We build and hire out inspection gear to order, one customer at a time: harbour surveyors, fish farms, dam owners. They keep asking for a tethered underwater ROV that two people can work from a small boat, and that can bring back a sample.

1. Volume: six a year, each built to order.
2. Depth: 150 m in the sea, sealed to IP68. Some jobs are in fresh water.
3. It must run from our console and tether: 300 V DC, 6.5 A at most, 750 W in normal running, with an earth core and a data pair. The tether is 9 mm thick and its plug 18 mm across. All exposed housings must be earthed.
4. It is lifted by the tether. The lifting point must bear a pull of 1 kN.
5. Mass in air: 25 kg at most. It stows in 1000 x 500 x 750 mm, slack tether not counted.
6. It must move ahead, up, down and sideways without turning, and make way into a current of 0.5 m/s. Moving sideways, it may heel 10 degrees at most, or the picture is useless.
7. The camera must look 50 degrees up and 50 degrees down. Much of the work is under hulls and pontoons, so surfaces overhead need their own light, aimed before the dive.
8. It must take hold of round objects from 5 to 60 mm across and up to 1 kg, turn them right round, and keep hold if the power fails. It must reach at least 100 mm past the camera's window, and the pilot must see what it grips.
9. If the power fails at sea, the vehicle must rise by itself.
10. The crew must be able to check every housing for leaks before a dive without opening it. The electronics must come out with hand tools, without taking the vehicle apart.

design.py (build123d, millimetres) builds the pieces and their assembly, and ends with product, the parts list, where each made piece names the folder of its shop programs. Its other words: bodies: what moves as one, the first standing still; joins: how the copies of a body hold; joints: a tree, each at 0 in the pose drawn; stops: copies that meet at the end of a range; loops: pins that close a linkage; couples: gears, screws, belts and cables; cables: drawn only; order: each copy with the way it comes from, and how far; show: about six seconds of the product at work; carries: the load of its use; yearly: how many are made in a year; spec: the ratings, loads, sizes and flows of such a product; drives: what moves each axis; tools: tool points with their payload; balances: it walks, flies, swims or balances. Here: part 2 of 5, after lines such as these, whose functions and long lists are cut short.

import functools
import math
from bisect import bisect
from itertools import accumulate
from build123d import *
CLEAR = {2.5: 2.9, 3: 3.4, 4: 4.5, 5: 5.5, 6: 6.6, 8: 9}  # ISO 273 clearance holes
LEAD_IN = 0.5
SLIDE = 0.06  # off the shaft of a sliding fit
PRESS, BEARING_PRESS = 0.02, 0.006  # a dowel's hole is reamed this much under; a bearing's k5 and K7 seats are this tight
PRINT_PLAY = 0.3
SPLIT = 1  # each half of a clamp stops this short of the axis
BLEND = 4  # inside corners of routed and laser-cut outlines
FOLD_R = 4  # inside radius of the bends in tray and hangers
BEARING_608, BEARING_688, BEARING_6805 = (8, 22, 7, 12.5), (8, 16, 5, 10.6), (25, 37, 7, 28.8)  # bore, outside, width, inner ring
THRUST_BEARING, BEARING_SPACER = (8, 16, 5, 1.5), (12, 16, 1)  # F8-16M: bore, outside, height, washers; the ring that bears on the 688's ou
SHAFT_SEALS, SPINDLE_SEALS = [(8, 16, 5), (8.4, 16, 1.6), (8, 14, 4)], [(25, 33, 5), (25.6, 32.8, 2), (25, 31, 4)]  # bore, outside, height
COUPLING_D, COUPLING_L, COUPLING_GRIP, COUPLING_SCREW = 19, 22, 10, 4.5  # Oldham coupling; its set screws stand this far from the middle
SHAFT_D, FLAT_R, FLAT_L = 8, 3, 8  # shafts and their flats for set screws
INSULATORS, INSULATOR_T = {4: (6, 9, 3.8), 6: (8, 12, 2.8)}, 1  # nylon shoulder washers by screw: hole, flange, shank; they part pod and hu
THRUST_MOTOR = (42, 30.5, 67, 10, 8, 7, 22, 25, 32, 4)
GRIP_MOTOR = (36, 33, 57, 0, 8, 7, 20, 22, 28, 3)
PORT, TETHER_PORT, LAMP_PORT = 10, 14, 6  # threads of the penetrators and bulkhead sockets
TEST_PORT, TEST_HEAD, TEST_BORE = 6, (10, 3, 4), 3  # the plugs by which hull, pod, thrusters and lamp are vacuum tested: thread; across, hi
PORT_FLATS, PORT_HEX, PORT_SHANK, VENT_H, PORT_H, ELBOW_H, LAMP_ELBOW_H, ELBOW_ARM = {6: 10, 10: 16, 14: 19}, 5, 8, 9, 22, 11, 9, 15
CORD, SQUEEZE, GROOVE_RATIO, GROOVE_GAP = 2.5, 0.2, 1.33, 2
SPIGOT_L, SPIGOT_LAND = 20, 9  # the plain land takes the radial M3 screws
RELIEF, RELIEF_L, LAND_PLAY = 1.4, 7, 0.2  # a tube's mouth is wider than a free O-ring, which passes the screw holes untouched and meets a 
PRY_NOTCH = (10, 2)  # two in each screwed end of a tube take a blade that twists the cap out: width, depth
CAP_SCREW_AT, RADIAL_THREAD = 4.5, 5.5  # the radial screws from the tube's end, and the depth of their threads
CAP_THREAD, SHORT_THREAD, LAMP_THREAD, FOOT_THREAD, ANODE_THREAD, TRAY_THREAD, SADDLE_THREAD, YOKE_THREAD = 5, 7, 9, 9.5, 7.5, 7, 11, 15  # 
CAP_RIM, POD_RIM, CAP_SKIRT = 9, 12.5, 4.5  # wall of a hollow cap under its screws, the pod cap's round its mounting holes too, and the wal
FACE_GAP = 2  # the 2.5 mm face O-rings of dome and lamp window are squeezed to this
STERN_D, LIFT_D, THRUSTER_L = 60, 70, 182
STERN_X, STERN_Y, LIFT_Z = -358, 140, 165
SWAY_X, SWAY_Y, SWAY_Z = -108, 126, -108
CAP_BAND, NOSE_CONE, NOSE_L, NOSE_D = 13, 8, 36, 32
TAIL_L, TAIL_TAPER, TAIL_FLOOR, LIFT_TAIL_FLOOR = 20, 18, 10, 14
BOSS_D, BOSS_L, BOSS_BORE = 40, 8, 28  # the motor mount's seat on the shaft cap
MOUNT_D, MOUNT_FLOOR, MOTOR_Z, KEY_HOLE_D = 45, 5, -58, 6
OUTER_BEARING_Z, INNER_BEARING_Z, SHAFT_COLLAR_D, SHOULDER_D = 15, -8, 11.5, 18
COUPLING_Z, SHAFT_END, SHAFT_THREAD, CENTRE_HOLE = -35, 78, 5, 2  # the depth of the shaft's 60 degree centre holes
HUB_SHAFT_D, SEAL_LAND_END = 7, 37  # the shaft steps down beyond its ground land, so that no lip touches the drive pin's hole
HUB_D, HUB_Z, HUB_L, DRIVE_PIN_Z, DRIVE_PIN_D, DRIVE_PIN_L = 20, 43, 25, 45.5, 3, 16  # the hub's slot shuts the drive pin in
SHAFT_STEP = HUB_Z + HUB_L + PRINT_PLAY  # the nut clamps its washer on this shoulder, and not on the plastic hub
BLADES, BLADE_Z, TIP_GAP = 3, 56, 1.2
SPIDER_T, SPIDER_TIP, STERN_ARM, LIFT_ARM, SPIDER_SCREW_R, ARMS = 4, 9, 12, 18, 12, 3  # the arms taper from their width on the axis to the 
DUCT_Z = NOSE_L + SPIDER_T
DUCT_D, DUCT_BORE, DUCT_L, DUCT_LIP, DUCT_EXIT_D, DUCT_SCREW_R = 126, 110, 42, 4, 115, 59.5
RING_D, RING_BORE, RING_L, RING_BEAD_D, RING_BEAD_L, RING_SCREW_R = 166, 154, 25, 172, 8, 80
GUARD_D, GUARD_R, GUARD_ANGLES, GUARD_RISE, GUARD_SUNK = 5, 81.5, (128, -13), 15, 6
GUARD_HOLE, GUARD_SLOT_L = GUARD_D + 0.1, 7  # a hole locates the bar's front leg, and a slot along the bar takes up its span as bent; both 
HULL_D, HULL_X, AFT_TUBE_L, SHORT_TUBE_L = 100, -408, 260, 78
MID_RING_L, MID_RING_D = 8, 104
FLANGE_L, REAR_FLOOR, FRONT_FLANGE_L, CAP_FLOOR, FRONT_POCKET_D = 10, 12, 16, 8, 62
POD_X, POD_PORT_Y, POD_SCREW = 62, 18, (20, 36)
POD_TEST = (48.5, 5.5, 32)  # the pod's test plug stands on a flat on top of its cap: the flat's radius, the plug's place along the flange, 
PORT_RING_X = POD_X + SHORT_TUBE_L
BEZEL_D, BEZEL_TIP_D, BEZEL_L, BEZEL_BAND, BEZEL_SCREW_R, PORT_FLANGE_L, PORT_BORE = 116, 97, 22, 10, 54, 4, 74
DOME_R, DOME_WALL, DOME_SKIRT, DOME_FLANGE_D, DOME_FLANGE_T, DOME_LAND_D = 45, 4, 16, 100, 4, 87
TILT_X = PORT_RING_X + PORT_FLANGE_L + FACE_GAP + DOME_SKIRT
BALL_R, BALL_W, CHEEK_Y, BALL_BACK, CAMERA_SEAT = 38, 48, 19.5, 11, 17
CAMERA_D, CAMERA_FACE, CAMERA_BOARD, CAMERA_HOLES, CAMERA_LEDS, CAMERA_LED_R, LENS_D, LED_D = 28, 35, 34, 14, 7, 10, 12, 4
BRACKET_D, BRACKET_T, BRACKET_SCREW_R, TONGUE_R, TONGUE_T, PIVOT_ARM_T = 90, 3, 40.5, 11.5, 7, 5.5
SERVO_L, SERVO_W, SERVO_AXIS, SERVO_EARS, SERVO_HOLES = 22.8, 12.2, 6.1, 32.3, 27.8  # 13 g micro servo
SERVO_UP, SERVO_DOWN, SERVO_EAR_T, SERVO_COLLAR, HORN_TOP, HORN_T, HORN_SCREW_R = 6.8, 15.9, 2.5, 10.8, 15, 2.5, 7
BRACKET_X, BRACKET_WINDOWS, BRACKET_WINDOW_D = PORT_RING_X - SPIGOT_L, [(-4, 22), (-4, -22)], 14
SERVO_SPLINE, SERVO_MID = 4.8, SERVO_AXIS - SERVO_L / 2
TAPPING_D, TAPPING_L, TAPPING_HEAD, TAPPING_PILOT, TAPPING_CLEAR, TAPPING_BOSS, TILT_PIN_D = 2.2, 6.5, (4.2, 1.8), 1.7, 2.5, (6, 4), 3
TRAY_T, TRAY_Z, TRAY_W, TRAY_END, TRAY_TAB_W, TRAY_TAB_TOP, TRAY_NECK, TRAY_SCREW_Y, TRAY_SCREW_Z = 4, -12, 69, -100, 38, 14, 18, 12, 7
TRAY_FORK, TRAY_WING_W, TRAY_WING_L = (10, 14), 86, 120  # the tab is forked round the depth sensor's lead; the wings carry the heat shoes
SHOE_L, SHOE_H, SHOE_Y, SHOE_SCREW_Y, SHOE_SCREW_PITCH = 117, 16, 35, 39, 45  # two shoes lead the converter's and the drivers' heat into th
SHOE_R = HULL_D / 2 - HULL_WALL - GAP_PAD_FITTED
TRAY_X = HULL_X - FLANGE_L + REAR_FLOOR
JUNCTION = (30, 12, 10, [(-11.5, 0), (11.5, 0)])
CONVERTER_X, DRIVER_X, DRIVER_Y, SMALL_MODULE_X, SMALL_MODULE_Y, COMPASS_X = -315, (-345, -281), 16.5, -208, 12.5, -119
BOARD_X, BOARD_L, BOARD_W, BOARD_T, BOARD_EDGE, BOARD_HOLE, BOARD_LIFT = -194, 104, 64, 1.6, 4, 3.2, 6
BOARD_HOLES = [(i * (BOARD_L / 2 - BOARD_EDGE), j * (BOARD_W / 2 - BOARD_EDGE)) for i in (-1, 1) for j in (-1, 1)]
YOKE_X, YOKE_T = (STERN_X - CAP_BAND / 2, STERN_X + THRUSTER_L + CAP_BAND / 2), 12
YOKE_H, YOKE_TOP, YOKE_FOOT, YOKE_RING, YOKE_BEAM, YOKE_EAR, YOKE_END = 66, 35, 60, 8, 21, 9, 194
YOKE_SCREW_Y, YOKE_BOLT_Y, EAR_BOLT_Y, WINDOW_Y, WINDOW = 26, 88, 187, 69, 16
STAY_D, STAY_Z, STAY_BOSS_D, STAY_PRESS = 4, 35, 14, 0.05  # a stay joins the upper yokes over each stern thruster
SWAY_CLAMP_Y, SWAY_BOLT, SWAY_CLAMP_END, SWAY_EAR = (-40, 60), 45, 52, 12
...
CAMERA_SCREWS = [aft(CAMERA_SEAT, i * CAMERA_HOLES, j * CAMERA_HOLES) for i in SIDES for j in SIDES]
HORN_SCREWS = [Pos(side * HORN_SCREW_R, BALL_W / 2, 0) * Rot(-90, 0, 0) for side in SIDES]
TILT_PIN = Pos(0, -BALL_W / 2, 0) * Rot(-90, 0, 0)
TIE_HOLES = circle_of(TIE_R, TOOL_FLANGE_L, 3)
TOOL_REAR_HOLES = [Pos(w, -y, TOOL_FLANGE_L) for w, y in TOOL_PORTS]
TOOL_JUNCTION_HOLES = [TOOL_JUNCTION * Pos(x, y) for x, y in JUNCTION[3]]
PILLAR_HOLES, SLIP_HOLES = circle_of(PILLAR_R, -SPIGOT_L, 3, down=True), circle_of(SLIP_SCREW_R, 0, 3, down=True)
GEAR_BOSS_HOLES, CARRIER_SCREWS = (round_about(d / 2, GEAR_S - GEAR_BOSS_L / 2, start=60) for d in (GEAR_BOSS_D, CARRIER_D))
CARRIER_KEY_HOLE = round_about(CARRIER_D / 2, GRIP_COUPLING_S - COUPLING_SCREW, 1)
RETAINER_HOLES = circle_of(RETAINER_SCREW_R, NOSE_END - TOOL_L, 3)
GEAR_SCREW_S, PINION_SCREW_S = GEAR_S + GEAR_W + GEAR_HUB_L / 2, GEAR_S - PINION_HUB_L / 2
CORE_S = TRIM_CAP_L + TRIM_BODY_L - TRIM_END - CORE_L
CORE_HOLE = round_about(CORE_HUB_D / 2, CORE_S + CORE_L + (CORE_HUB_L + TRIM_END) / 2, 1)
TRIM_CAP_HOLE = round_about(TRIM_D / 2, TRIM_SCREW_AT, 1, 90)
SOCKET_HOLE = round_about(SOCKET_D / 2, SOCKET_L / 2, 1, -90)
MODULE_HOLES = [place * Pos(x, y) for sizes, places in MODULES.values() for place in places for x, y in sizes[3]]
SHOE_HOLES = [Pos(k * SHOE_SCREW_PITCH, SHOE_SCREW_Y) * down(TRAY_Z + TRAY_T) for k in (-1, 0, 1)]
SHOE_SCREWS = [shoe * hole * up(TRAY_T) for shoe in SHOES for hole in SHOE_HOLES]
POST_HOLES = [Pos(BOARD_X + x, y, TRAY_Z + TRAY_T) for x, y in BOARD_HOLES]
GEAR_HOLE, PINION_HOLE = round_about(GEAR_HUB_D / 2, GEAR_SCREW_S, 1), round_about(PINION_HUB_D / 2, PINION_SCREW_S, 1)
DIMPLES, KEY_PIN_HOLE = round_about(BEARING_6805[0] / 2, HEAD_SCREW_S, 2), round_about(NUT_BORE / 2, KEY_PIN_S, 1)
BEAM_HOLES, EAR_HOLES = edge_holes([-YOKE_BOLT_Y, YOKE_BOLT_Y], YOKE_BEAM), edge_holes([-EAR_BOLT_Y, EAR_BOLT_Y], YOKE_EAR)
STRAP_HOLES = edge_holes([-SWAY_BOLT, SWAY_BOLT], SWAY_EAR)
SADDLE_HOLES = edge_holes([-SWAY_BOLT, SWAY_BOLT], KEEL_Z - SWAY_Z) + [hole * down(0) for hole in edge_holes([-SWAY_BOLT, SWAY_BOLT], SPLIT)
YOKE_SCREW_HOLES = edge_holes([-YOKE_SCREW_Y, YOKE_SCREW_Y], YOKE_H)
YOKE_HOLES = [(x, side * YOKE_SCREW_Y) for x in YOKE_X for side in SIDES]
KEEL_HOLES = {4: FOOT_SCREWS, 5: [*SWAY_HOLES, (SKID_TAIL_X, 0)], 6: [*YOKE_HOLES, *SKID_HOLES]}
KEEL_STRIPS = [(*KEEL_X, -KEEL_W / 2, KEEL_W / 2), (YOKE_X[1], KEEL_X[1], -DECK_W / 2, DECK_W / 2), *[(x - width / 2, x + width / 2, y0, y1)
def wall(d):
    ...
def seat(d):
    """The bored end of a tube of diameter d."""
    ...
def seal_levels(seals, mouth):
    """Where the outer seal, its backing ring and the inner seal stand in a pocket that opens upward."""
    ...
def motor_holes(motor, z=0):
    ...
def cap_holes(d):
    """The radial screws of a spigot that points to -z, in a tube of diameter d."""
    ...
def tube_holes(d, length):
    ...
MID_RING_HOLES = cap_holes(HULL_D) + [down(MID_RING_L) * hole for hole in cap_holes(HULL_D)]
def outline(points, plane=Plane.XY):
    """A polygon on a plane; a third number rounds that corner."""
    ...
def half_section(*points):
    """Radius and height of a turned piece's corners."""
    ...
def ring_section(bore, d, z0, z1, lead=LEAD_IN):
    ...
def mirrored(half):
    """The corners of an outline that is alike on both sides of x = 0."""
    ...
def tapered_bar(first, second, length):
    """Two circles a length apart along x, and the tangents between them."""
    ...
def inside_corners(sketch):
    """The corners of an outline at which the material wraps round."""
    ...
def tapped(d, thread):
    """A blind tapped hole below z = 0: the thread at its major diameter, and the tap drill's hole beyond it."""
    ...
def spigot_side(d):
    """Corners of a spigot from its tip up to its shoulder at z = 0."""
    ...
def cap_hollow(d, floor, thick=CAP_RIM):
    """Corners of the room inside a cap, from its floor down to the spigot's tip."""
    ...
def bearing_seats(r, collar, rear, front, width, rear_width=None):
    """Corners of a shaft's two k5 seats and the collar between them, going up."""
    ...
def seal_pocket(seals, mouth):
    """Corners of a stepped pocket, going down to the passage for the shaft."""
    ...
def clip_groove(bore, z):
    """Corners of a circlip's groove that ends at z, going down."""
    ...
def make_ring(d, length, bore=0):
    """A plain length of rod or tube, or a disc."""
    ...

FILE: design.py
def gear_outline(teeth, z):
    """Involute teeth of 20 degrees, the first on +x."""
    pitch = MODULE * teeth / 2
    base, tip, root = pitch * math.cos(math.radians(20)), pitch + MODULE, pitch - 1.25 * MODULE
    involute = lambda r: math.sqrt((r / base) ** 2 - 1) - math.acos(base / r)
    half = lambda r: (math.pi * MODULE / 2 - BACKLASH) / (2 * pitch) + involute(pitch) - involute(max(r, base))
    radii = [root + (tip - root) * k / 4 for k in range(5)]
    spot = lambda r, angle: (r * math.cos(angle), r * math.sin(angle))
    with BuildLine() as tooth:
        Spline(*[spot(r, -half(r)) for r in radii])
        RadiusArc(spot(tip, -half(tip)), spot(tip, half(tip)), -tip)
        Spline(*[spot(r, half(r)) for r in radii[::-1]])
        RadiusArc(spot(root, half(root)), spot(root, 2 * math.pi / teeth - half(root)), -root)
    with BuildSketch(Plane.XY.offset(z)) as sketch:
        make_face([edge.rotate(Axis.Z, 360 * k / teeth) for k in range(teeth) for edge in tooth.edges()])
    return sketch.sketch


# ---------------------------------------------------------------- Sculpted bodies
def section(x, half, low, top, upper, lower, mid, slope):
    """An outline across X, widest at the height mid, from where both halves lean in by slope. upper and lower are their fullness: 2 an ellipse, 6 nearly square."""
    edges, turns = [], [k * math.pi / 400 for k in range(401)]
    for high, power in ((top - mid, upper), (low - mid, lower)):
        lean, rise = slope * abs(high), [0, *(math.sin(t) ** (2 / power) for t in turns[1:-1]), 0]
        fine = [Vector(x, (half - lean * r) * math.copysign(abs(math.cos(t)) ** (2 / power), math.cos(t)), mid + high * r) for t, r in zip(turns, rise)]
        run = [0, *accumulate((b - a).length for a, b in zip(fine, fine[1:]))]
        spots = [(bisect(run, s := run[-1] * k / 12) - 1, s) for k in range(1, 12)]
        points = [fine[0], *(fine[i] + (fine[i + 1] - fine[i]) * ((s - run[i]) / (run[i + 1] - run[i])) for i, s in spots), fine[-1]]
        ways = [Vector(0, -lean, way * high).normalized() * (run[-1] / 12) for way in (1, -1)]
        edges.append(Edge.make_spline(points, ways, parameters=list(range(13)), scale=False))
    return Wire(edges)


def rounded(row, radius):
    """Rows that begin a flat end whose edge has a radius."""
    x, half, low, top, *full = row
    shares = (0.12, 0.2, 0.3, 0.4, 0.5, 0.6, 0.7, 0.8, 0.87, 0.93, 0.97, 0.99, 1)
    return [(x + radius * (1 - math.sqrt(1 - f * f)), half - radius * (1 - f), low + radius * (1 - f), top - radius * (1 - f), *full) for f in shares]


def even(rows, count=38):
    """Rows at even steps, on curves that pass through the given ones and never overshoot them."""
    steps = [math.hypot(b[0] - a[0], max(abs(v - u) for u, v in zip(a[1:4], b[1:4]))) for a, b in zip(rows, rows[1:])]
    rates = [[(v - u) / h for u, v in zip(a, b)] for a, b, h in zip(rows, rows[1:], steps)]
    slopes, out = [rates[0], *([2 * p * q / (p + q) if p * q > 0 else 0 for p, q in zip(a, b)] for a, b in zip(rates, rates[1:])), rates[-1]], []
    for i in range(count):
        s, k = i * sum(steps) / (count - 1), 0
        while k < len(steps) - 1 and s > steps[k]:
            s, k = s - steps[k], k + 1
        t, h = s / steps[k], steps[k]
        out.append([(1 + 2 * t) * (1 - t) ** 2 * a + t * (1 - t) ** 2 * h * p + t * t * (3 - 2 * t) * b + t * t * (t - 1) * h * q for a, b, p, q in zip(rows[k], rows[k + 1], slopes[k], slopes[k + 1])])
    return out


@functools.cache
def float_body():
    rows = even([(x, half, FLOAT_KEEL, top, *FLOAT_FULL) for x, half, top in FLOAT_STATIONS])
    return Solid.make_loft([section(*row, FLOAT_MID, math.tan(math.radians(FLOAT_LEAN))) for row in rows])


@functools.cache
def tool_float_body():
    first, *rest = [(*station, station[-1]) for station in TOOL_FLOAT_STATIONS]
    return Solid.make_loft([section(*row, 0, 0) for row in even(rounded(first, TOOL_FLOAT_EDGE) + rest)])


# ---------------------------------------------------------------- Thrusters
def make_tube(d, length, screwed=True):
    r, bore, seat_r, mouth, deep = d / 2, d / 2 - wall(d), seat(d) / 2, (seat(d) + RELIEF) / 2, SPIGOT_L + 1
    end = [(bore, deep + LEAD_IN), (seat_r, deep), (seat_r, SPIGOT_LAND), (mouth, RELIEF_L), (mouth, 0.3), (mouth + 0.3, 0), (r - 0.3, 0), (r, 0.3)]
    with BuildPart() as tube:
        revolve(half_section(*end, *[(x, length - z) for x, z in end[::-1]]), Axis.Z)
        if screwed:
            with Locations(*tube_holes(d, length)):
                Hole(CLEAR[3] / 2, wall(d) + 1)
            with Locations(up(0), up(length)):
                Box(PRY_NOTCH[0], d + 2, 2 * PRY_NOTCH[1], mode=Mode.SUBTRACT)
    return tube.part


def make_shaft_cap(d):
    bearing, boss, back, mouth = BEARING_608[1] / 2, (BOSS_D - SLIDE) / 2, -SPIGOT_L - BOSS_L, INNER_BEARING_Z - 4
    cup_floor, shoulder, passage = seal_levels(SHAFT_SEALS, NOSE_L)[2], OUTER_BEARING_Z + BEARING_608[2], SHAFT_D / 2 + 0.25
    with BuildPart() as cap:
        revolve(half_section(
            (BOSS_BORE / 2, back), (boss - LEAD_IN, back), (boss, back + LEAD_IN), (boss, -SPIGOT_L), *spigot_side(d),
            (d / 2, 0), (d / 2, CAP_BAND), (NOSE_D / 2, CAP_BAND + NOSE_CONE), (NOSE_D / 2, NOSE_L - LEAD_IN), (NOSE_D / 2 - LEAD_IN, NOSE_L),
            *seal_pocket(SHAFT_SEALS, NOSE_L), (passage, cup_floor), (passage, shoulder + 1),
            (SHOULDER_D / 2, shoulder + 1), (SHOULDER_D / 2, shoulder), (bearing - BEARING_PRESS / 2, shoulder), (bearing - BEARING_PRESS / 2, OUTER_BEARING_Z), (bearing, OUTER_BEARING_Z - 1),
            *clip_groove(BEARING_608[1], INNER_BEARING_Z), (bearing, mouth), (BOSS_BORE / 2, mouth - (BOSS_BORE / 2 - bearing))), Axis.Z)
        with Locations(*cap_holes(d)):
            add(tapped(3, RADIAL_THREAD), mode=Mode.SUBTRACT)
        with Locations(*SPIDER_HOLES):
            add(tapped(3, CAP_THREAD), mode=Mode.SUBTRACT)
        with Locations(*MOUNT_HOLES):
            Hole(3 / 2, BOSS_D / 4)  # tapped M3
    return cap.part


def make_tail_cap(d, floor):
    with BuildPart() as cap:
        revolve(half_section(
            (PORT / 2, TAIL_L - floor), *cap_hollow(d, TAIL_L - floor), *spigot_side(d),
            (d / 2, 0), (d / 2, CAP_BAND), ((d - TAIL_TAPER) / 2, TAIL_L), (PORT / 2, TAIL_L)), Axis.Z)
        with Locations(*cap_holes(d)):
            add(tapped(3, RADIAL_THREAD), mode=Mode.SUBTRACT)
        with Locations(*TAIL_TEST_HOLES[d]):
            Hole(TEST_PORT / 2, floor)
        if d == LIFT_D:
            with Locations(*TAIL_TEST_HOLES[d]):  # a flat for the plug in the cap's side
                Cylinder(TEST_HEAD[0] / 2 + LEAD_IN, TEST_HEAD[1], align=(Align.CENTER, Align.CENTER, Align.MIN), mode=Mode.SUBTRACT)
            with Locations(*FOOT_HOLES):
                add(tapped(4, FOOT_THREAD), mode=Mode.SUBTRACT)
    return cap.part


def make_motor_mount():
    r, seat_r, pilot, top, floor = MOUNT_D / 2, BOSS_D / 2, (THRUST_MOTOR[7] + SLIDE) / 2, -SPIGOT_L, MOTOR_Z + MOUNT_FLOOR
    with BuildPart() as mount:
        revolve(half_section((pilot + LEAD_IN, MOTOR_Z), (r - LEAD_IN, MOTOR_Z), (r, MOTOR_Z + LEAD_IN), (r, top - LEAD_IN), (r - LEAD_IN, top), (seat_r + LEAD_IN, top),
                             (seat_r, top - LEAD_IN), (seat_r, floor), (pilot, floor), (pilot, MOTOR_Z + LEAD_IN)), Axis.Z)
        with Locations(*motor_holes(THRUST_MOTOR, MOTOR_Z)):
            Hole(CLEAR[4] / 2, MOUNT_FLOOR)
        with Locations(*MOUNT_SCREWS):
            Hole(CLEAR[3] / 2, r - seat_r + 1)
        with Locations(*KEY_HOLE):
            Hole(KEY_HOLE_D / 2, r - seat_r + 1)
    return mount.part


def make_propeller_shaft():
    r, collar, stud, start, step = SHAFT_D / 2, SHAFT_COLLAR_D / 2, SHAFT_THREAD / 2, COUPLING_Z + COUPLING_L / 2 - COUPLING_GRIP, SHAFT_STEP
    mouth, hub = CENTRE_HOLE * math.tan(math.radians(30)), HUB_SHAFT_D / 2
    with BuildPart() as shaft:
        revolve(half_section((0, start + CENTRE_HOLE), (mouth, start), (r - LEAD_IN, start), (r, start + LEAD_IN), *bearing_seats(r, collar, INNER_BEARING_Z + BEARING_608[2], OUTER_BEARING_Z, BEARING_608[2]),
                             (r, SEAL_LAND_END), (hub, SEAL_LAND_END + 4 * LEAD_IN), (hub, step - 0.3), (hub - 0.3, step), (stud, step), (stud, SHAFT_END - 0.7), (stud - 0.7, SHAFT_END), (mouth, SHAFT_END), (0, SHAFT_END - CENTRE_HOLE)), Axis.Z)
        with Locations((FLAT_R, 0, start)):
            Box(r, SHAFT_D, FLAT_L, align=(Align.MIN, Align.CENTER, Align.MIN), mode=Mode.SUBTRACT)
        with Locations(*DRIVE_PIN_HOLE):
            Hole((DRIVE_PIN_D - PRESS) / 2)
    return shaft.part


def make_spider(reach, root):
    with BuildPart() as spider:
        with BuildSketch() as flat:
            Circle(NOSE_D / 2)
            with PolarLocations(0, ARMS):
                add(tapered_bar(root, SPIDER_TIP, reach))
            fillet(inside_corners(flat.sketch_local), BLEND)
            Circle(SHAFT_D / 2 + 0.75, mode=Mode.SUBTRACT)
            for radius in (SPIDER_SCREW_R, reach):
                with PolarLocations(radius, ARMS):
                    Circle(CLEAR[3] / 2, mode=Mode.SUBTRACT)
        extrude(amount=SPIDER_T)
    return spider.part


def make_duct():
    throat, lip, exit_z = DUCT_BORE / 2, DUCT_D / 2, DUCT_Z + DUCT_L
    with BuildPart() as duct:
        revolve(half_section((throat, DUCT_Z, 2.5), (lip, DUCT_Z, 1.5), (lip, DUCT_Z + DUCT_LIP), (DUCT_EXIT_D / 2, exit_z, 0.8), (DUCT_EXIT_D / 2 - 2, exit_z, 0.8), (throat, HUB_Z + HUB_L)), Axis.Z)
        with Locations(*DUCT_HOLES):
            add(tapped(3, CAP_THREAD), mode=Mode.SUBTRACT)
    return duct.part


def make_ring_duct():
    bore, r, bead, top = RING_BORE / 2, RING_D / 2, RING_BEAD_D / 2, DUCT_Z + RING_L
    with BuildPart() as ring:
        revolve(half_section((bore, DUCT_Z, 1), (r, DUCT_Z, 1), (r, top - RING_BEAD_L), (bead, top - RING_BEAD_L, 1.5), (bead, top, 1.5), (bore, top, 1.5)), Axis.Z)
        with Locations(*RING_HOLES):
            add(tapped(3, CAP_THREAD), mode=Mode.SUBTRACT)
        with Locations(GUARD_FEET[1]):
            Hole(GUARD_HOLE / 2, GUARD_SUNK)
        with BuildSketch(Plane(GUARD_SLOT)):
            SlotOverall(GUARD_SLOT_L, GUARD_HOLE)
        extrude(amount=-GUARD_SUNK, mode=Mode.SUBTRACT)
    return ring.part


def make_propeller(stations, pitch, bore, hand=1):
    with BuildPart() as blade:
        for radius, chord, thick in stations:
            slope = hand * math.atan2(pitch, 2 * math.pi * radius)
            with BuildSketch(Plane((radius, 0, BLADE_Z), x_dir=(0, math.cos(slope), math.sin(slope)), z_dir=(1, 0, 0))):
                SlotOverall(chord, thick)
        loft()
        with Locations((0, 0, BLADE_Z)):
            Cylinder(bore / 2 - TIP_GAP, 2 * HUB_L, rotation=(0, 0, 180), mode=Mode.INTERSECT)
    with BuildPart() as propeller:
        revolve(Rot(0, 0, 60) * ring_section(HUB_SHAFT_D + PRINT_PLAY, HUB_D, HUB_Z, HUB_Z + HUB_L), Axis.Z)
        with PolarLocations(0, BLADES):
            add(blade.part)
        with Locations((0, 0, DRIVE_PIN_Z + DRIVE_PIN_D / 2)):
            Box(DRIVE_PIN_L + 1, DRIVE_PIN_D + PRINT_PLAY, HUB_L, align=(Align.CENTER, Align.CENTER, Align.MAX), mode=Mode.SUBTRACT)
    return propeller.part


# ---------------------------------------------------------------- Hull
def flange_rim(d, length):
    return [(d / 2, 0), (d / 2, length - 1), (d / 2 - 1, length)]


def make_rear_cap():
    floor = FLANGE_L - REAR_FLOOR
    with BuildPart() as cap:
        revolve(half_section((0, floor), *cap_hollow(HULL_D, floor), *spigot_side(HULL_D), *flange_rim(HULL_D, FLANGE_L), (0, FLANGE_L)), Axis.Z)
        with Locations(*cap_holes(HULL_D)):
            add(tapped(3, RADIAL_THREAD), mode=Mode.SUBTRACT)
        with Locations(REAR_PORTS[0]):
            Hole(TETHER_PORT / 2)
        with Locations(*REAR_PORTS[1:], *SENSOR_PORT):
            Hole(PORT / 2)
        with Locations(*REAR_TEST_HOLE):
            Hole(TEST_PORT / 2)
        with Locations(*TRAY_HOLES, *EARTH_HOLE):
            add(tapped(4, TRAY_THREAD), mode=Mode.SUBTRACT)
    return cap.part


def make_mid_ring():
    half = [*cap_hollow(HULL_D, 0)[1:], *spigot_side(HULL_D), (MID_RING_D / 2 - 1, 0), (MID_RING_D / 2, 1)]
    with BuildPart() as ring:
        revolve(half_section(*half, *[(r, MID_RING_L - z, *rest) for r, z, *rest in half[::-1]]), Axis.Z)
        with Locations(*MID_RING_HOLES):
            add(tapped(3, RADIAL_THREAD), mode=Mode.SUBTRACT)
    return ring.part


def make_front_cap():
    floor = FRONT_FLANGE_L - CAP_FLOOR
    with BuildPart() as cap:
        revolve(half_section((0, floor), (FRONT_POCKET_D / 2, floor, 0.8), (FRONT_POCKET_D / 2, 0), *cap_hollow(HULL_D, 0), *spigot_side(HULL_D),
                             *flange_rim(HULL_D, FRONT_FLANGE_L), (0, FRONT_FLANGE_L)), Axis.Z)
        with Locations(*cap_holes(HULL_D)):
            add(tapped(3, RADIAL_THREAD), mode=Mode.SUBTRACT)
        with Locations(*FRONT_ANODE):
            add(tapped(5, ANODE_THREAD), mode=Mode.SUBTRACT)
        with Locations(*SADDLE_HOLE):
            add(tapped(6, SADDLE_THREAD), mode=Mode.SUBTRACT)
    return cap.part


def tray_plan(start):
    """From the end of its forked tab at x = start."""
    (fork, fork_l), neck, (aft_x, fore_x) = TRAY_FORK, TRAY_X + TRAY_NECK, (CONVERTER_X + side * TRAY_WING_L / 2 for side in SIDES)
    half = [(fork / 2, TRAY_X + fork_l, BLEND), (fork / 2, start), (TRAY_TAB_W / 2, start), (TRAY_TAB_W / 2, neck, BLEND), (TRAY_W / 2, neck, BLEND), (TRAY_W / 2, aft_x, BLEND),
            (TRAY_WING_W / 2, aft_x, BLEND), (TRAY_WING_W / 2, fore_x, BLEND), (TRAY_W / 2, fore_x, BLEND), (TRAY_W / 2, TRAY_END, BLEND)]
    return outline([(x, y, *rest) for y, x, *rest in mirrored(half)])


def make_tray():
    inner, top = TRAY_X + TRAY_T, TRAY_Z + TRAY_T
    with BuildPart() as tray:
        extrude(outline([(TRAY_X, TRAY_Z, FOLD_R + TRAY_T), (TRAY_END, TRAY_Z), (TRAY_END, top), (inner, top, FOLD_R), (inner, TRAY_TAB_TOP), (TRAY_X, TRAY_TAB_TOP)], Plane.XZ), TRAY_W, both=True)
        extrude(tray_plan(TRAY_X), TRAY_W, both=True, mode=Mode.INTERSECT)
        with Locations(*[aft(HULL_X) * hole for hole in TRAY_HOLES]):
            Hole(CLEAR[4] / 2, TRAY_T)
        with Locations(*MODULE_HOLES, *POST_HOLES):
            Hole(3 / 2, TRAY_T)  # tapped M3
        with Locations(*SHOE_SCREWS):
            Hole(CLEAR[3] / 2, TRAY_T)
    return tray.part


def shoe_section(radius):
    """What lies over the tray's port wing, out to a radius."""
    with BuildSketch(Plane.YZ) as sketch:
        Circle(radius)
        with Locations((SHOE_Y, TRAY_Z + TRAY_T)):
            Rectangle(radius, SHOE_H, align=(Align.MIN, Align.MIN), mode=Mode.INTERSECT)
    return sketch.sketch


def make_heat_shoe():
    with BuildPart() as shoe:
        extrude(shoe_section(SHOE_R), SHOE_L / 2, both=True)
        with Locations(*SHOE_HOLES):
            add(tapped(3, SHORT_THREAD), mode=Mode.SUBTRACT)
    return shoe.part


def make_controller_board():
    with BuildPart() as board:
        with BuildSketch():
            Rectangle(BOARD_L, BOARD_W)
            with Locations(*BOARD_HOLES):
                Circle(BOARD_HOLE / 2, mode=Mode.SUBTRACT)
        extrude(amount=BOARD_T)
    return board.part


# ---------------------------------------------------------------- Camera pod
def make_pod_cap():
    floor = FLANGE_L - CAP_FLOOR
    with BuildPart() as cap:
        revolve(half_section((0, floor), *cap_hollow(HULL_D, floor, POD_RIM), *spigot_side(HULL_D), *flange_rim(HULL_D, FLANGE_L), (0, FLANGE_L)), Axis.Z)
        with Locations(*cap_holes(HULL_D)):
            add(tapped(3, RADIAL_THREAD), mode=Mode.SUBTRACT)
        with Locations(*POD_PORTS):
            Hole(PORT / 2)
        with Locations(*POD_TEST_HOLE):
            Box(3 * FLANGE_L, HULL_D / 2, FLANGE_L, align=(Align.CENTER, Align.CENTER, Align.MIN), mode=Mode.SUBTRACT)
            add(tapped(TEST_PORT, PORT_SHANK + 1), mode=Mode.SUBTRACT)
            Hole(TEST_BORE / 2, POD_TEST[0] - POD_TEST[2] + 4)
        with Locations(*circle_of(POD_TEST[2], floor, 1, down=True)):
            Hole(TEST_BORE / 2 + 0.5, POD_TEST[1] - floor)
        with Locations(*POD_HOLES):
            add(tapped(4, FOOT_THREAD), mode=Mode.SUBTRACT)
    return cap.part


def make_port_ring():
    bore, land, back = PORT_BORE / 2, PORT_FLANGE_L + FACE_GAP, -SPIGOT_L
    with BuildPart() as ring:
        revolve(half_section((bore, back + LEAD_IN), (bore + LEAD_IN, back), *spigot_side(HULL_D), (BEZEL_D / 2 - LEAD_IN, 0), (BEZEL_D / 2, LEAD_IN), (BEZEL_D / 2, PORT_FLANGE_L),
                             (DOME_LAND_D / 2, PORT_FLANGE_L), (DOME_LAND_D / 2, land), (DOME_R - DOME_WALL, land), (bore, FACE_GAP)), Axis.Z)
        with Locations(*cap_holes(HULL_D)):
            add(tapped(3, RADIAL_THREAD), mode=Mode.SUBTRACT)
        with Locations(*BRACKET_HOLES):
            add(tapped(3, SHORT_THREAD), mode=Mode.SUBTRACT)
        with Locations(*BEZEL_HOLES):
            Hole(CLEAR[3] / 2, PORT_FLANGE_L)
    return ring.part


def make_bezel():
    recess, lip, mouth, z = DOME_FLANGE_D / 2 + 0.2, PORT_FLANGE_L + FACE_GAP + DOME_FLANGE_T, DOME_R + 0.3, PORT_FLANGE_L
    with BuildPart() as bezel:
        revolve(half_section((recess + LEAD_IN, z), (BEZEL_D / 2, z), (BEZEL_D / 2, z + BEZEL_BAND, 6), (BEZEL_TIP_D / 2, z + BEZEL_L, 1.5), (mouth, z + BEZEL_L, 1),
                             (mouth, lip + LEAD_IN), (mouth + LEAD_IN, lip), (recess, lip), (recess, z + LEAD_IN)), Axis.Z)
        with Locations(*BEZEL_HOLES):
            add(tapped(3, SHORT_THREAD), mode=Mode.SUBTRACT)
    return bezel.part


def make_camera_bracket():
    """Drawn about the tilt axis, x forward."""
    back, servo = BRACKET_X - TILT_X, Pos(-TILT_X, 0, 0) * SERVO
    with BuildPart() as bracket:
        with BuildSketch(Plane.YZ.offset(back)):
            Circle(BRACKET_D / 2)
            with Locations(*BRACKET_WINDOWS):
                Circle(BRACKET_WINDOW_D / 2, mode=Mode.SUBTRACT)
        extrude(amount=-BRACKET_T)
        for y, thick in ((CHEEK_Y - HORN_TOP, TONGUE_T), (PIVOT_ARM_T + 2 * PRINT_PLAY - CHEEK_Y, PIVOT_ARM_T)):
            with BuildSketch(Plane.XZ.offset(-y)):
                Circle(TONGUE_R)
                Rectangle(-back, 2 * TONGUE_R, align=(Align.MAX, Align.CENTER))
            extrude(amount=thick)
        with Locations(servo * Pos(SERVO_MID, 0)):
            Box(SERVO_L + 2 * PRINT_PLAY, SERVO_W + 2 * PRINT_PLAY, 2 * TONGUE_T, mode=Mode.SUBTRACT)
        with Locations(*[servo * hole for hole in SERVO_EAR_HOLES]):
            Hole(TAPPING_PILOT / 2, TONGUE_T)
        with Locations(*[Pos(-TILT_X, 0, 0) * POD_JUNCTION * Pos(x, y) for x, y in JUNCTION[3]]):
            Cylinder(TAPPING_BOSS[0] / 2, BRACKET_T + TAPPING_BOSS[1], align=(Align.CENTER, Align.CENTER, Align.MAX))
            Hole(TAPPING_PILOT / 2, BRACKET_T + TAPPING_BOSS[1])
        with Locations(*[forward(PORT_RING_X - TILT_X) * hole for hole in BRACKET_HOLES]):
            Hole(CLEAR[3] / 2, BRACKET_T)
        with Locations(Pos(0, -CHEEK_Y, 0) * Rot(90, 0, 0)):
            Hole((TILT_PIN_D + 0.1) / 2, PIVOT_ARM_T + 1)
    return bracket.part


def make_camera_cradle():
    """A ball about the tilt axis; the camera looks along x."""
    with BuildPart() as cradle:
        Sphere(BALL_R, rotation=(90, 180, 0))
        with Locations((-BALL_BACK, 0, 0)):
            Box(CAMERA_FACE + BALL_BACK, BALL_W, 3 * BALL_R, align=(Align.MIN, Align.CENTER, Align.CENTER), mode=Mode.INTERSECT)
        with Locations((CAMERA_SEAT, 0, 0)):
            Box(BALL_R, 2 * CHEEK_Y, 3 * BALL_R, align=(Align.MAX, Align.CENTER, Align.CENTER), mode=Mode.SUBTRACT)
        with Locations(forward(CAMERA_FACE)):
            Hole(CAMERA_D / 2 + PRINT_PLAY, CAMERA_FACE - CAMERA_SEAT)
        with Locations(*CAMERA_SCREWS):
            Hole(TAPPING_PILOT / 2, TAPPING_L + 1)
        with Locations(*HORN_SCREWS):
            Hole(TAPPING_CLEAR / 2, BALL_W / 2 - CHEEK_Y)
        with Locations(TILT_PIN):
            Hole((TILT_PIN_D + PRINT_PLAY) / 2, BALL_W / 2 - CHEEK_Y)
    return cradle.part


# ---------------------------------------------------------------- Frame
def make_keel():
    with BuildPart() as keel:
        with BuildSketch() as flat:
            for x0, x1, y0, y1 in KEEL_STRIPS:
                with Locations((x0, y0)):
                    Rectangle(x1 - x0, y1 - y0, align=(Align.MIN, Align.MIN))
            fillet(flat.vertices(), BLEND)
            for x, length, width in KEEL_WINDOWS:
                with Locations((x, 0)):
                    RectangleRounded(length, width, BLEND, mode=Mode.SUBTRACT)
            Circle(BUSH_HOLE / 2, mode=Mode.SUBTRACT)
            with Locations((SADDLE_X, 0)):
                Circle(INSULATORS[6][0] / 2, mode=Mode.SUBTRACT)
            for size, holes in KEEL_HOLES.items():
                with Locations(*holes):
                    Circle(CLEAR[size] / 2, mode=Mode.SUBTRACT)
        extrude(amount=KEEL_T)
    return keel.part


def make_rib():
    with BuildPart() as rib:
        extrude(outline([(RIB[0][0], 0), (RIB[-1][0], 0), *RIB[::-1]]), RIB_T)
    return rib.part


def make_pod_plate(thick, foot, hole):
    """The plate that carries the pod, and its isolating pad; y is up."""
    half, neck = POD_PLATE_W / 2, POD_PLATE_NECK / 2
    lower = [(neck, -foot), (neck, -POD_PLATE_TOP + 7, BLEND)] if foot > POD_PLATE_TOP else [(neck, -foot, BLEND)]
    with BuildPart() as plate:
        with BuildSketch():
            add(outline(mirrored([*lower, (half, -POD_PLATE_SIDE, BLEND), (half, POD_PLATE_SIDE, BLEND), (neck, POD_PLATE_TOP, BLEND)])))
            RectangleRounded(*POD_WINDOW, 2 * BLEND, mode=Mode.SUBTRACT)
            with GridLocations(2 * POD_SCREW[0], 2 * POD_SCREW[1], 2, 2):
                Circle(hole / 2, mode=Mode.SUBTRACT)
        extrude(amount=thick)
    return plate.part

def make_collar():
    bore, r, half, root, groove = COLLAR_BORE / 2, COLLAR_D / 2, COLLAR_L / 2, LIFT_D / 2 + COLLAR_CORD * (1 - SQUEEZE), round(GROOVE_RATIO * COLLAR_CORD, 1) / 2
    upper = [(r, half - LEAD_IN), (r - LEAD_IN, half), (bore + LEAD_IN, half), (bore, half - LEAD_IN), (bore, groove), (root, groove)]
    with BuildPart() as collar:
        revolve(half_section(*upper, *[(x, -z) for x, z in upper[::-1]]), Axis.Z)
    return collar.part


def make_tab():
    with BuildPart() as tab:
        with BuildSketch():
            with Locations(((TAB_REACH - TAB_BACK) / 2, 0)):
                RectangleRounded(TAB_REACH + TAB_BACK, TAB_W, 2)
            Circle(CLEAR[5] / 2, mode=Mode.SUBTRACT)
        extrude(amount=TAB_T)
    return tab.part


def make_yoke(upper):
    """Half a clamp for the hull and both stern thrusters; y points away from the split."""
    with BuildPart() as yoke:
        with BuildSketch() as flat:
            add(outline(mirrored([(YOKE_END, SPLIT), (YOKE_END, YOKE_EAR, 2), (STERN_Y, YOKE_EAR), (STERN_Y, YOKE_BEAM), (YOKE_FOOT, YOKE_BEAM), (YOKE_TOP, YOKE_H, BLEND)])))
            with Locations(*[(side * STERN_Y, 0) for side in SIDES]):
                Circle(STERN_D / 2 + YOKE_RING)
                if upper:
                    with Locations((0, STAY_Z)):
                        Circle(STAY_BOSS_D / 2)
            split(bisect_by=Plane.ZX.offset(SPLIT))
            fillet(inside_corners(flat.sketch_local), BLEND)
            with Locations(*[(side * STERN_Y, 0) for side in SIDES]):
                Circle(STERN_D / 2, mode=Mode.SUBTRACT)
            Circle(HULL_D / 2, mode=Mode.SUBTRACT)
            with Locations(*[(side * WINDOW_Y, 0) for side in SIDES]):
                RectangleRounded(WINDOW, WINDOW, BLEND, mode=Mode.SUBTRACT)
        extrude(amount=YOKE_T)
        with Locations(*EAR_HOLES):
            Hole(CLEAR[5] / 2)
        with Locations(*BEAM_HOLES):
            Hole((5 if upper else CLEAR[5]) / 2)  # the upper half is tapped M5
        with Locations(*YOKE_SCREW_HOLES):
            add(tapped(6, YOKE_THREAD), mode=Mode.SUBTRACT)
        if upper:
            with Locations(*STAY_HOLES):
                Hole((STAY_D - STAY_PRESS) / 2)
    return yoke.part


def make_sway_saddle():
    with BuildPart() as saddle:
        with BuildSketch():
            with Locations((0, SPLIT)):
                Rectangle(2 * SWAY_CLAMP_END, KEEL_Z - SWAY_Z - SPLIT, align=(Align.CENTER, Align.MIN))
            Circle(STERN_D / 2, mode=Mode.SUBTRACT)
        extrude(amount=YOKE_T)
        with Locations(*SADDLE_HOLES):
            add(tapped(5, YOKE_THREAD), mode=Mode.SUBTRACT)
    return saddle.part


def make_sway_strap():
    with BuildPart() as strap:
        with BuildSketch() as flat:
            Rectangle(2 * SWAY_CLAMP_END, SWAY_EAR, align=(Align.CENTER, Align.MIN))
            Circle(STERN_D / 2 + YOKE_RING)
            split(bisect_by=Plane.ZX.offset(SPLIT))
            fillet(inside_corners(flat.sketch_local), BLEND)
            Circle(STERN_D / 2, mode=Mode.SUBTRACT)
        extrude(amount=YOKE_T)
        with Locations(*STRAP_HOLES):
            Hole(CLEAR[5] / 2)
    return strap.part


def make_hull_saddle():
    with BuildPart() as saddle:
        with BuildSketch():
            Rectangle(SADDLE_W, YOKE_H, align=(Align.CENTER, Align.MIN))
            Circle(HULL_D / 2, mode=Mode.SUBTRACT)
        extrude(amount=YOKE_T)
        with Locations(*edge_holes([0], YOKE_H)):
            Hole(CLEAR[6] / 2)
    return saddle.part


def make_foot():
    with BuildPart() as foot:
        revolve(ring_section(FOOT_BORE, FOOT_D, TAIL_L, TAIL_L + FOOT_L), Axis.Z)
        with Locations(*FOOT_HOLES):
            Hole(CLEAR[4] / 2)
    return foot.part


# ---------------------------------------------------------------- Float
def scoop_section():
    with BuildSketch(Plane.XZ) as sketch:
        with BuildLine():
            ThreePointArc(*SCOOP)
            Polyline(SCOOP[2], (0, SCOOP[2][1]), (0, SCOOP[0][1]), SCOOP[0])
        make_face()
    return sketch.sketch


def hollow_plan(x0, x1, y0, y1):
    return outline([(x, y, HOLLOW_BLEND) for x, y in ((x0, y0), (x1, y0), (x1, y1), (x0, y1))])


def make_float():
    with BuildPart() as block:
        add(float_body())
        extrude(outline(FLOAT_SIDE, Plane.XZ), RAIL_Y, both=True, mode=Mode.INTERSECT)
        revolve(scoop_section(), Axis.Z, mode=Mode.SUBTRACT)
        for *plan, ceiling in HOLLOWS:
            extrude(up(ceiling) * hollow_plan(*plan), FLOAT_KEEL - ceiling, mode=Mode.SUBTRACT)
        with Locations(*[(x, TOP_RAIL_Y) for x in VENTS]):
            Hole(VENT_D / 2)
        with Locations(*EYE_LEGS):
            Hole(SLEEVE_HOLE / 2)
        with Locations((TOP_RAIL_X[1], TOP_RAIL_Y, FLOAT_TOP)):
            Hole(POST_HOLE / 2, FLOAT_TOP - POST_END + 1)
        with Locations(*[(x, y, FLOAT_LOW) for x, y in YOKE_HOLES[2:]]):
            Hole(HEAD_POCKET[0] / 2, HEAD_POCKET[1])
    return block.part


def make_spine():
    with BuildPart() as spine:
        with BuildSketch() as flat:
            with Locations((MAST_X - SPINE_TAIL_OVER, 0)):
                Rectangle(EYE_LEGS[1][0] + SPINE_OVER - MAST_X + SPINE_TAIL_OVER, SPINE_W, align=(Align.MIN, Align.CENTER))
                Rectangle(YOKE_X[0] - MAST_X + SPINE_TAIL_OVER, SPINE_TAIL_W, align=(Align.MIN, Align.CENTER))
            with Locations(*[(x, 0) for x in YOKE_X]):
                Rectangle(KEEL_ARM, 2 * YOKE_TOP)
            pad = [(EYE_LEGS[0][0] - SPINE_OVER, SPINE_W / 2), (YOKE_X[1] - KEEL_ARM / 2, YOKE_TOP), (YOKE_X[1] + KEEL_ARM / 2, YOKE_TOP), (EYE_LEGS[1][0] + SPINE_OVER, SPINE_W / 2)]
            add(outline(pad + [(x, -y) for x, y in pad[::-1]]))  # it spreads the lifting eye's pull
            fillet(flat.vertices(), BLEND)
            with Locations(*YOKE_HOLES):
                Circle(CLEAR[6] / 2, mode=Mode.SUBTRACT)
            with Locations(*EYE_LEGS, (TOP_RAIL_X[0], TOP_RAIL_Y)):
                Circle(CLEAR[8] / 2, mode=Mode.SUBTRACT)
            with Locations((MAST_X, 0)):
                Circle(BUSH_HOLE / 2, mode=Mode.SUBTRACT)
        extrude(amount=PLATE_T)
    return spine.part


def make_mast():
    with BuildPart() as mast:
        add(make_ring(MAST_D, MAST_TOP - FLOAT_LOW, MAST_D - 2 * MAST_WALL))
        with Locations(*MAST_HOLE):
            Hole(3 / 2, MAST_WALL + 1)  # tapped M3
    return mast.part


def make_brace():
    """From the mast at the origin to the rail's stern leg."""
    reach = math.hypot(TOP_RAIL_X[0] - MAST_X, TOP_RAIL_Y)
    with BuildPart() as brace:
        with BuildSketch():
            add(tapered_bar(MAST_D + 2 * BRACE_RIM, ROD_D + 2 * BRACE_RIM, reach))
            Circle(MAST_D / 2 + 2 * WELD_PLAY, mode=Mode.SUBTRACT)
            with Locations((reach, 0)):
                Circle((ROD_D + WELD_PLAY) / 2, mode=Mode.SUBTRACT)
        extrude(amount=TAB_T)
    return brace.part


# ---------------------------------------------------------------- Skid
def hanger_sizes(k):
    """Height of a hanger's bend above the tool's axis, and the way from that bend to its bolts."""
    slope, outer = math.radians(TOOL_PITCH), FOLD_R + HANGER_T
    w = (KEEL_Z - TOOL_Z - outer + (HANGER_S[k] + outer) * math.sin(slope)) / math.cos(slope)
    return w, SKID_BOLT_X[k] - on_skid(HANGER_S[k] + outer, 0, w)[0]


def hanger_web(k):
    with BuildSketch() as web:
        Circle(HANGER_R)
        Rectangle(hanger_sizes(k)[0], HANGER_NECK, align=(Align.MIN, Align.CENTER))
        fillet(inside_corners(web.sketch_local), BLEND)
        Circle(HANGER_BORE / 2, mode=Mode.SUBTRACT)
        with Locations((HANGER_WINDOW[0], 0)):
            RectangleRounded(*HANGER_WINDOW[1:], 2 * BLEND, mode=Mode.SUBTRACT)
        with PolarLocations(TIE_R, 3):
            Circle(TIE_D / 2 + 0.1, mode=Mode.SUBTRACT)
    return web.sketch


def hanger_flange(k):
    reach, arm, end = hanger_sizes(k)[1], KEEL_ARM / 2, SKID_BOLT_Y + KEEL_ARM / 2
    half = [(HANGER_NECK / 2, 0), (HANGER_NECK / 2, reach - arm, 2), (end, reach - arm, BLEND), (end, reach - arm + SKID_ARM, BLEND)]
    with BuildSketch() as flange:
        add(outline([(x, y, *rest) for y, x, *rest in mirrored(half)]))
        with Locations(*[(reach, side * SKID_BOLT_Y) for side in SIDES]):
            Circle(CLEAR[6] / 2, mode=Mode.SUBTRACT)
    return flange.sketch


def make_hanger(k):
    """x is up and z along the tool; the flange folds forward to lie under the keel."""
    w, outer, angle = hanger_sizes(k)[0], FOLD_R + HANGER_T, 90 - TOOL_PITCH
    with BuildPart() as hanger:
        extrude(hanger_web(k), HANGER_T)
        revolve(hanger.faces().sort_by(Axis.X)[-1], Axis((w, 0, outer), (0, -1, 0)), angle)
        extrude(Pos(w, 0, outer) * Rot(0, -angle, 0) * up(-outer) * hanger_flange(k), HANGER_T)
    return hanger.part


def make_socket():
    with BuildPart() as socket:
        revolve(ring_section(THIN_ROD_D + 0.1, SOCKET_D, 0, SOCKET_L), Axis.Z)
        with Locations(*SOCKET_HOLE):
            Hole(3 / 2, SOCKET_D / 2)  # tapped M3
    return socket.part


def make_trim_link():
    with BuildPart() as link:
        with BuildSketch():
            with Locations(((TIE_R + TRIM_ROD_W) / 2, 0)):
                SlotCenterToCenter(TIE_R - TRIM_ROD_W, TRIM_LINK_W)
            with Locations((TIE_R, 0)):
                Circle(CLEAR[5] / 2, mode=Mode.SUBTRACT)
            with Locations((TRIM_ROD_W, 0)):
                Circle(CLEAR[6] / 2, mode=Mode.SUBTRACT)
        extrude(amount=TAB_T)
    return link.part


def make_trim_cap():
    bore, spigot, r, end = THIN_ROD_D / 2 + 0.1, CORE_D / 2, TRIM_D / 2, TRIM_CAP_L + CORE_L
    with BuildPart() as cap:
        revolve(half_section((bore, 0), (r, 0, TRIM_EDGE), (r, TRIM_CAP_L - 1), (r - 1, TRIM_CAP_L), (spigot, TRIM_CAP_L), (spigot, end - 1), (spigot - 1, end), (bore, end)), Axis.Z)
        with Locations(*TRIM_CAP_HOLE):
            Hole(4 / 2, r)  # tapped M4
    return cap.part


def make_trim_body():
    with BuildPart() as sleeve:
        revolve(ring_section(CORE_D + 0.2, TRIM_D, TRIM_CAP_L, CORE_S + CORE_L, 1), Axis.Z)
    return sleeve.part


def make_trim_core():
    bore, r, flange, hub, step = THIN_ROD_D / 2 + 0.25, CORE_D / 2, TRIM_D / 2, CORE_HUB_D / 2, CORE_S + CORE_L
    with BuildPart() as core:
        revolve(half_section((bore, CORE_S), (r - 1, CORE_S), (r, CORE_S + 1), (r, step), (flange, step), (flange, step + TRIM_END, 2), (hub, step + TRIM_END),
                             (hub, step + CORE_HUB_L - 1), (hub - 1, step + CORE_HUB_L), (bore, step + CORE_HUB_L)), Axis.Z)
        with Locations(*CORE_HOLE):
            Hole(4 / 2, hub)  # tapped M4
    return core.part


def make_ballast():
    with BuildPart() as slug:
        revolve(ring_section(BALLAST_BORE, CORE_D, 0, BALLAST_L), Axis.Z)
    return slug.part


def make_landing_pad():
    stem, stem_l = PAD_STEM[0] / 2 - 0.05, PAD_STEM[1] - 1
    with BuildPart() as pad:
        revolve(half_section((0, -stem_l), (stem - LEAD_IN, -stem_l), (stem, LEAD_IN - stem_l), (stem, 0), (PAD_D / 2, 0), (PAD_D / 2, PAD_T, PAD_EDGE), (0, PAD_T)), Axis.Z)
    return pad.part


def channel_section():
    """The hollow of the tool float: it grips the hangers, and clears the wrist's nose."""
    nose, first, last = NOSE_TUBE_D / 2 + 2 * FOAM_PLAY, TOOL_FLOAT_STATIONS[0][0] - 1, TOOL_FLOAT_STATIONS[-1][0] + 1
    return outline([(first, 0), (first, HANGER_R), (CHANNEL_END, HANGER_R, CHANNEL_BLEND), (CHANNEL_END, nose), (last, nose), (last, 0)])


def make_tool_float(side):
    """One half; x runs along the tool and z is up."""
    low, top, deep = STALK_SLOT
    with BuildPart() as half:
        add(tool_float_body())
        split(bisect_by=Plane.ZX.offset(FOAM_PLAY))
        revolve(Rot(180, 0, 0) * channel_section(), Axis.X, mode=Mode.SUBTRACT)
        for s in HANGER_S:
            with Locations((s + NECK_SLOT[0], 0, 0)):
                Box(NECK_SLOT[1] - NECK_SLOT[0], 2 * NECK_SLOT[2], 2 * HANGER_R, align=(Align.MIN, Align.CENTER, Align.MIN), mode=Mode.SUBTRACT)
        with Locations((HANGER_S[1], 0, low)):
            Box(TOOL_L, 2 * deep, top - low, align=(Align.MIN, Align.CENTER, Align.MIN), mode=Mode.SUBTRACT)
        with Locations(*[Pos(s, FOAM_SEAT, w) * Rot(-90, 0, 0) for s, w in FOAM_BOLTS]):
            Hole(BOLT_SLEEVE_HOLE / 2)
            Cylinder(FOAM_POCKET_D / 2, FOAM_SEAT, align=(Align.CENTER, Align.CENTER, Align.MIN), mode=Mode.SUBTRACT)
        with Locations(Pos(PAD_S, PAD_Y) * down(PAD_SEAT)):
            Hole(PAD_STEM[0] / 2, PAD_STEM[1])
            Cylinder(PAD_D / 2 + FOAM_PLAY, PAD_T, align=(Align.CENTER, Align.CENTER, Align.MIN), mode=Mode.SUBTRACT)
        if side < 0:
            mirror(about=Plane.XZ, mode=Mode.REPLACE)
    return half.part


# ---------------------------------------------------------------- Wrist and grip drive: z runs along the tool
def make_tool_rear_cap():
    floor, room = TOOL_FLANGE_L - TOOL_REAR_FLOOR, seat(TOOL_D) / 2 - CAP_SKIRT
    with BuildPart() as cap:
        revolve(half_section((0, floor), (room, floor, 0.8), (room, -SPIGOT_L), *spigot_side(TOOL_D), *flange_rim(TOOL_FLANGE_D, TOOL_FLANGE_L), (0, TOOL_FLANGE_L)), Axis.Z)
        with Locations(*TIE_HOLES):
            Hole(CLEAR[5] / 2)
        with Locations(*TOOL_REAR_HOLES[:2]):
            Hole(PORT / 2)
        with Locations(TOOL_REAR_HOLES[2]):
            add(tapped(5, ANODE_THREAD), mode=Mode.SUBTRACT)
        with Locations(*TOOL_JUNCTION_HOLES):
            add(tapped(3, CAP_THREAD), mode=Mode.SUBTRACT)
    return cap.part


def wrist_housing_section():
    bearing, cup, nose, end = BEARING_6805[1] / 2, SPINDLE_SEALS[0][1] / 2, NOSE_TUBE_D / 2, NOSE_END - TOOL_L
    shoulder, cup_floor, passage = WRIST_BEARING_S[1] + BEARING_6805[2] - TOOL_L, seal_levels(SPINDLE_SEALS, end)[2], BEARING_6805[0] / 2 + 0.25
    return half_section(
        (bearing + LEAD_IN, -SPIGOT_L), *spigot_side(TOOL_D), *flange_rim(TOOL_FLANGE_D, TOOL_FLANGE_L), (nose, TOOL_FLANGE_L, 3), (nose, end - LEAD_IN), (nose - LEAD_IN, end),
        *seal_pocket(SPINDLE_SEALS, end), (passage, cup_floor), (passage, cup_floor - 4), (cup, cup_floor - 4), (cup, shoulder), (bearing, shoulder),
        *clip_groove(BEARING_6805[1], WRIST_BEARING_S[0] - TOOL_L), (bearing, LEAD_IN - SPIGOT_L))


def make_wrist_housing():
    with BuildPart() as housing:
        revolve(wrist_housing_section(), Axis.Z)
        with Locations(*TIE_HOLES):
            Hole(CLEAR[5] / 2)
        with Locations(*PILLAR_HOLES):
            Hole(PILOT_D / 2, PILLAR_SUNK + 1)
        with Locations(*RETAINER_HOLES):
            add(tapped(3, SHORT_THREAD), mode=Mode.SUBTRACT)
        with BuildSketch(Plane.XY.offset(-SPIGOT_L)):
            radius, width, sweep_angle = HOUSING_POCKET
            with PolarLocations(0, 3, 60):
                SlotArc(Edge.make_circle(radius, start_angle=-sweep_angle / 2, end_angle=sweep_angle / 2), width)
        extrude(amount=SPIGOT_L, mode=Mode.SUBTRACT)
    return housing.part


def make_retainer():
    with BuildPart() as retainer:
        with BuildSketch():
            Circle(NOSE_TUBE_D / 2)
            Circle(BEARING_6805[0] / 2 + 0.5, mode=Mode.SUBTRACT)
            with PolarLocations(RETAINER_SCREW_R, 3):
                Circle(CLEAR[3] / 2, mode=Mode.SUBTRACT)
        extrude(amount=RETAINER_T)
    return retainer.part


def make_spindle():
    r, collar, bearing, nut, rod = BEARING_6805[0] / 2, SPINDLE_COLLAR_D / 2, BEARING_688[1] / 2, NUT_BORE / 2, PUSH_ROD_D / 2 + 0.05
    rear, front, shoulder, cup_floor = WRIST_BEARING_S[0] + BEARING_6805[2], WRIST_BEARING_S[1], SCREW_COLLAR_S + SCREW_COLLAR_L + THRUST_BEARING[2], seal_levels(SHAFT_SEALS, SPINDLE_END)[2]
    with BuildPart() as spindle:
        revolve(half_section(
            (bearing + 0.3, SPINDLE_S), (r - LEAD_IN, SPINDLE_S), (r, SPINDLE_S + LEAD_IN), *bearing_seats(r, collar, rear, front, BEARING_6805[2]), (r, SPINDLE_END - 2 * LEAD_IN), (r - LEAD_IN, SPINDLE_END),
            *seal_pocket(SHAFT_SEALS, SPINDLE_END), (rod, cup_floor), (rod, NUT_BORE_END), (nut, NUT_BORE_END), (nut, shoulder), (bearing, shoulder),
            *clip_groove(BEARING_688[1], SCREW_BEARING_S), (bearing, SPINDLE_S + 0.3)), Axis.Z)
        with BuildSketch(Plane.YZ):  # the slot that keys the nut and ends its opening
            with Locations((0, KEY_PIN_S + (GRIP_SHUT - GRIP_OVERRUN + GRIP_OPEN) / 2)):
                SlotCenterToCenter(GRIP_OPEN - GRIP_SHUT + GRIP_OVERRUN, KEY_SLOT, rotation=90)
        extrude(amount=collar, both=True, mode=Mode.SUBTRACT)
        with Locations((r - GEAR_FLAT, 0, GEAR_SCREW_S)):
            Box(r, r, GEAR_W, align=(Align.MIN, Align.CENTER, Align.CENTER), mode=Mode.SUBTRACT)
        with Locations(*DIMPLES):
            Hole(DIMPLE_D / 2, DIMPLE)
    return spindle.part


def make_lead_screw():
    r, start = SHAFT_D / 2, GRIP_COUPLING_S + COUPLING_L / 2 - COUPLING_GRIP
    seats = bearing_seats(r, SCREW_COLLAR_D / 2, SCREW_COLLAR_S, SCREW_COLLAR_S + SCREW_COLLAR_L, THRUST_BEARING[2], SCREW_COLLAR_S - SCREW_BEARING_S)
    with BuildPart() as screw:
        revolve(half_section((0, start), (r - LEAD_IN, start), (r, start + LEAD_IN), *seats, (r, SCREW_END - 0.8), (r - 0.8, SCREW_END), (0, SCREW_END)), Axis.Z)
        with Locations((FLAT_R, 0, start)):
            Box(r, SHAFT_D, FLAT_L, align=(Align.MIN, Align.CENTER, Align.MIN), mode=Mode.SUBTRACT)
    return screw.part


def make_lead_nut():
    r, end = (NUT_BORE - SLIDE) / 2, NUT_S + NUT_L
    with BuildPart() as nut:
        revolve(half_section((0, NUT_S), (r - LEAD_IN, NUT_S), (r, NUT_S + LEAD_IN), (r, end - LEAD_IN), (r - LEAD_IN, end), (0, end)), Axis.Z)
        with Locations(down(NUT_S)):
            add(tapped(8, NUT_THREAD), mode=Mode.SUBTRACT)
            Hole(ROD_TIP_D / 2)
        with Locations(*KEY_PIN_HOLE):
            Hole((KEY_PIN_D - PRESS) / 2)
    return nut.part


def make_push_rod():
    r, tip, stud, shoulder, end = PUSH_ROD_D / 2, (ROD_TIP_D - SLIDE) / 2, PALM_STUD / 2, NUT_S + NUT_L, CROSSHEAD_S + CROSSHEAD_L + PALM_THREAD - 1
    with BuildPart() as rod:
        revolve(half_section((0, shoulder - ROD_TIP_L), (tip - LEAD_IN, shoulder - ROD_TIP_L), (tip, shoulder - ROD_TIP_L + LEAD_IN), (tip, shoulder), (r - 0.3, shoulder), (r, shoulder + 0.3),
                             (r, CROSSHEAD_S - 0.8), (r - 0.3, CROSSHEAD_S), (stud, CROSSHEAD_S), (stud, end - 0.7), (stud - 0.7, end), (0, end)), Axis.Z)
        with Locations(*KEY_PIN_HOLE):
            Hole((KEY_PIN_D - PRESS) / 2)
    return rod.part


def make_gear(teeth, hub_d, hub_l, bore, hole, thread):
    """A spur gear with its hub ahead of the teeth, or behind them if hub_l is negative."""
    with BuildPart() as gear:
        extrude(gear_outline(teeth, GEAR_S), GEAR_W)
        with BuildSketch(Plane.XY.offset(GEAR_S + GEAR_W * (hub_l > 0))):
            Circle(hub_d / 2)
        extrude(amount=hub_l)
        with Locations(up(GEAR_S)):
            Hole((bore + PRESS) / 2)
        with Locations(*hole):
            Hole(thread / 2, hub_d / 2)  # tapped for the set screw
    return gear.part


def make_wrist_gear():
    """The boss behind its teeth carries the grip motor."""
    with BuildPart() as gear:
        add(make_gear(GEAR_TEETH, GEAR_HUB_D, GEAR_HUB_L, BEARING_6805[0], GEAR_HOLE, 4))
        with Locations(down(GEAR_S)):
            add(make_ring(GEAR_BOSS_D - SLIDE, GEAR_BOSS_L, BEARING_6805[0] + PRESS))
        with Locations(*GEAR_BOSS_HOLES):
            Hole(3 / 2, GEAR_BOSS_D / 4)  # tapped M3
    return gear.part


def make_carrier():
    r, seat_r, pilot, floor = CARRIER_D / 2, GEAR_BOSS_D / 2, (GRIP_MOTOR[7] + SLIDE) / 2, GRIP_MOTOR_S + CARRIER_FLOOR
    with BuildPart() as carrier:
        revolve(half_section((pilot + 0.3, GRIP_MOTOR_S), (r - LEAD_IN, GRIP_MOTOR_S), (r, GRIP_MOTOR_S + LEAD_IN), (r, GEAR_S - 0.3), (r - 0.3, GEAR_S), (seat_r + 0.3, GEAR_S),
                             (seat_r, GEAR_S - 0.3), (seat_r, floor), (pilot, floor), (pilot, GRIP_MOTOR_S + 0.3)), Axis.Z)
        with Locations(*motor_holes(GRIP_MOTOR, GRIP_MOTOR_S)):
            Hole(CLEAR[3] / 2, CARRIER_FLOOR)
        with Locations(*CARRIER_SCREWS):
            Hole(CLEAR[3] / 2, r - seat_r + 1)
        with Locations(*CARRIER_KEY_HOLE):
            Hole(KEY_HOLE_D / 2, r - seat_r + 1)
    return carrier.part
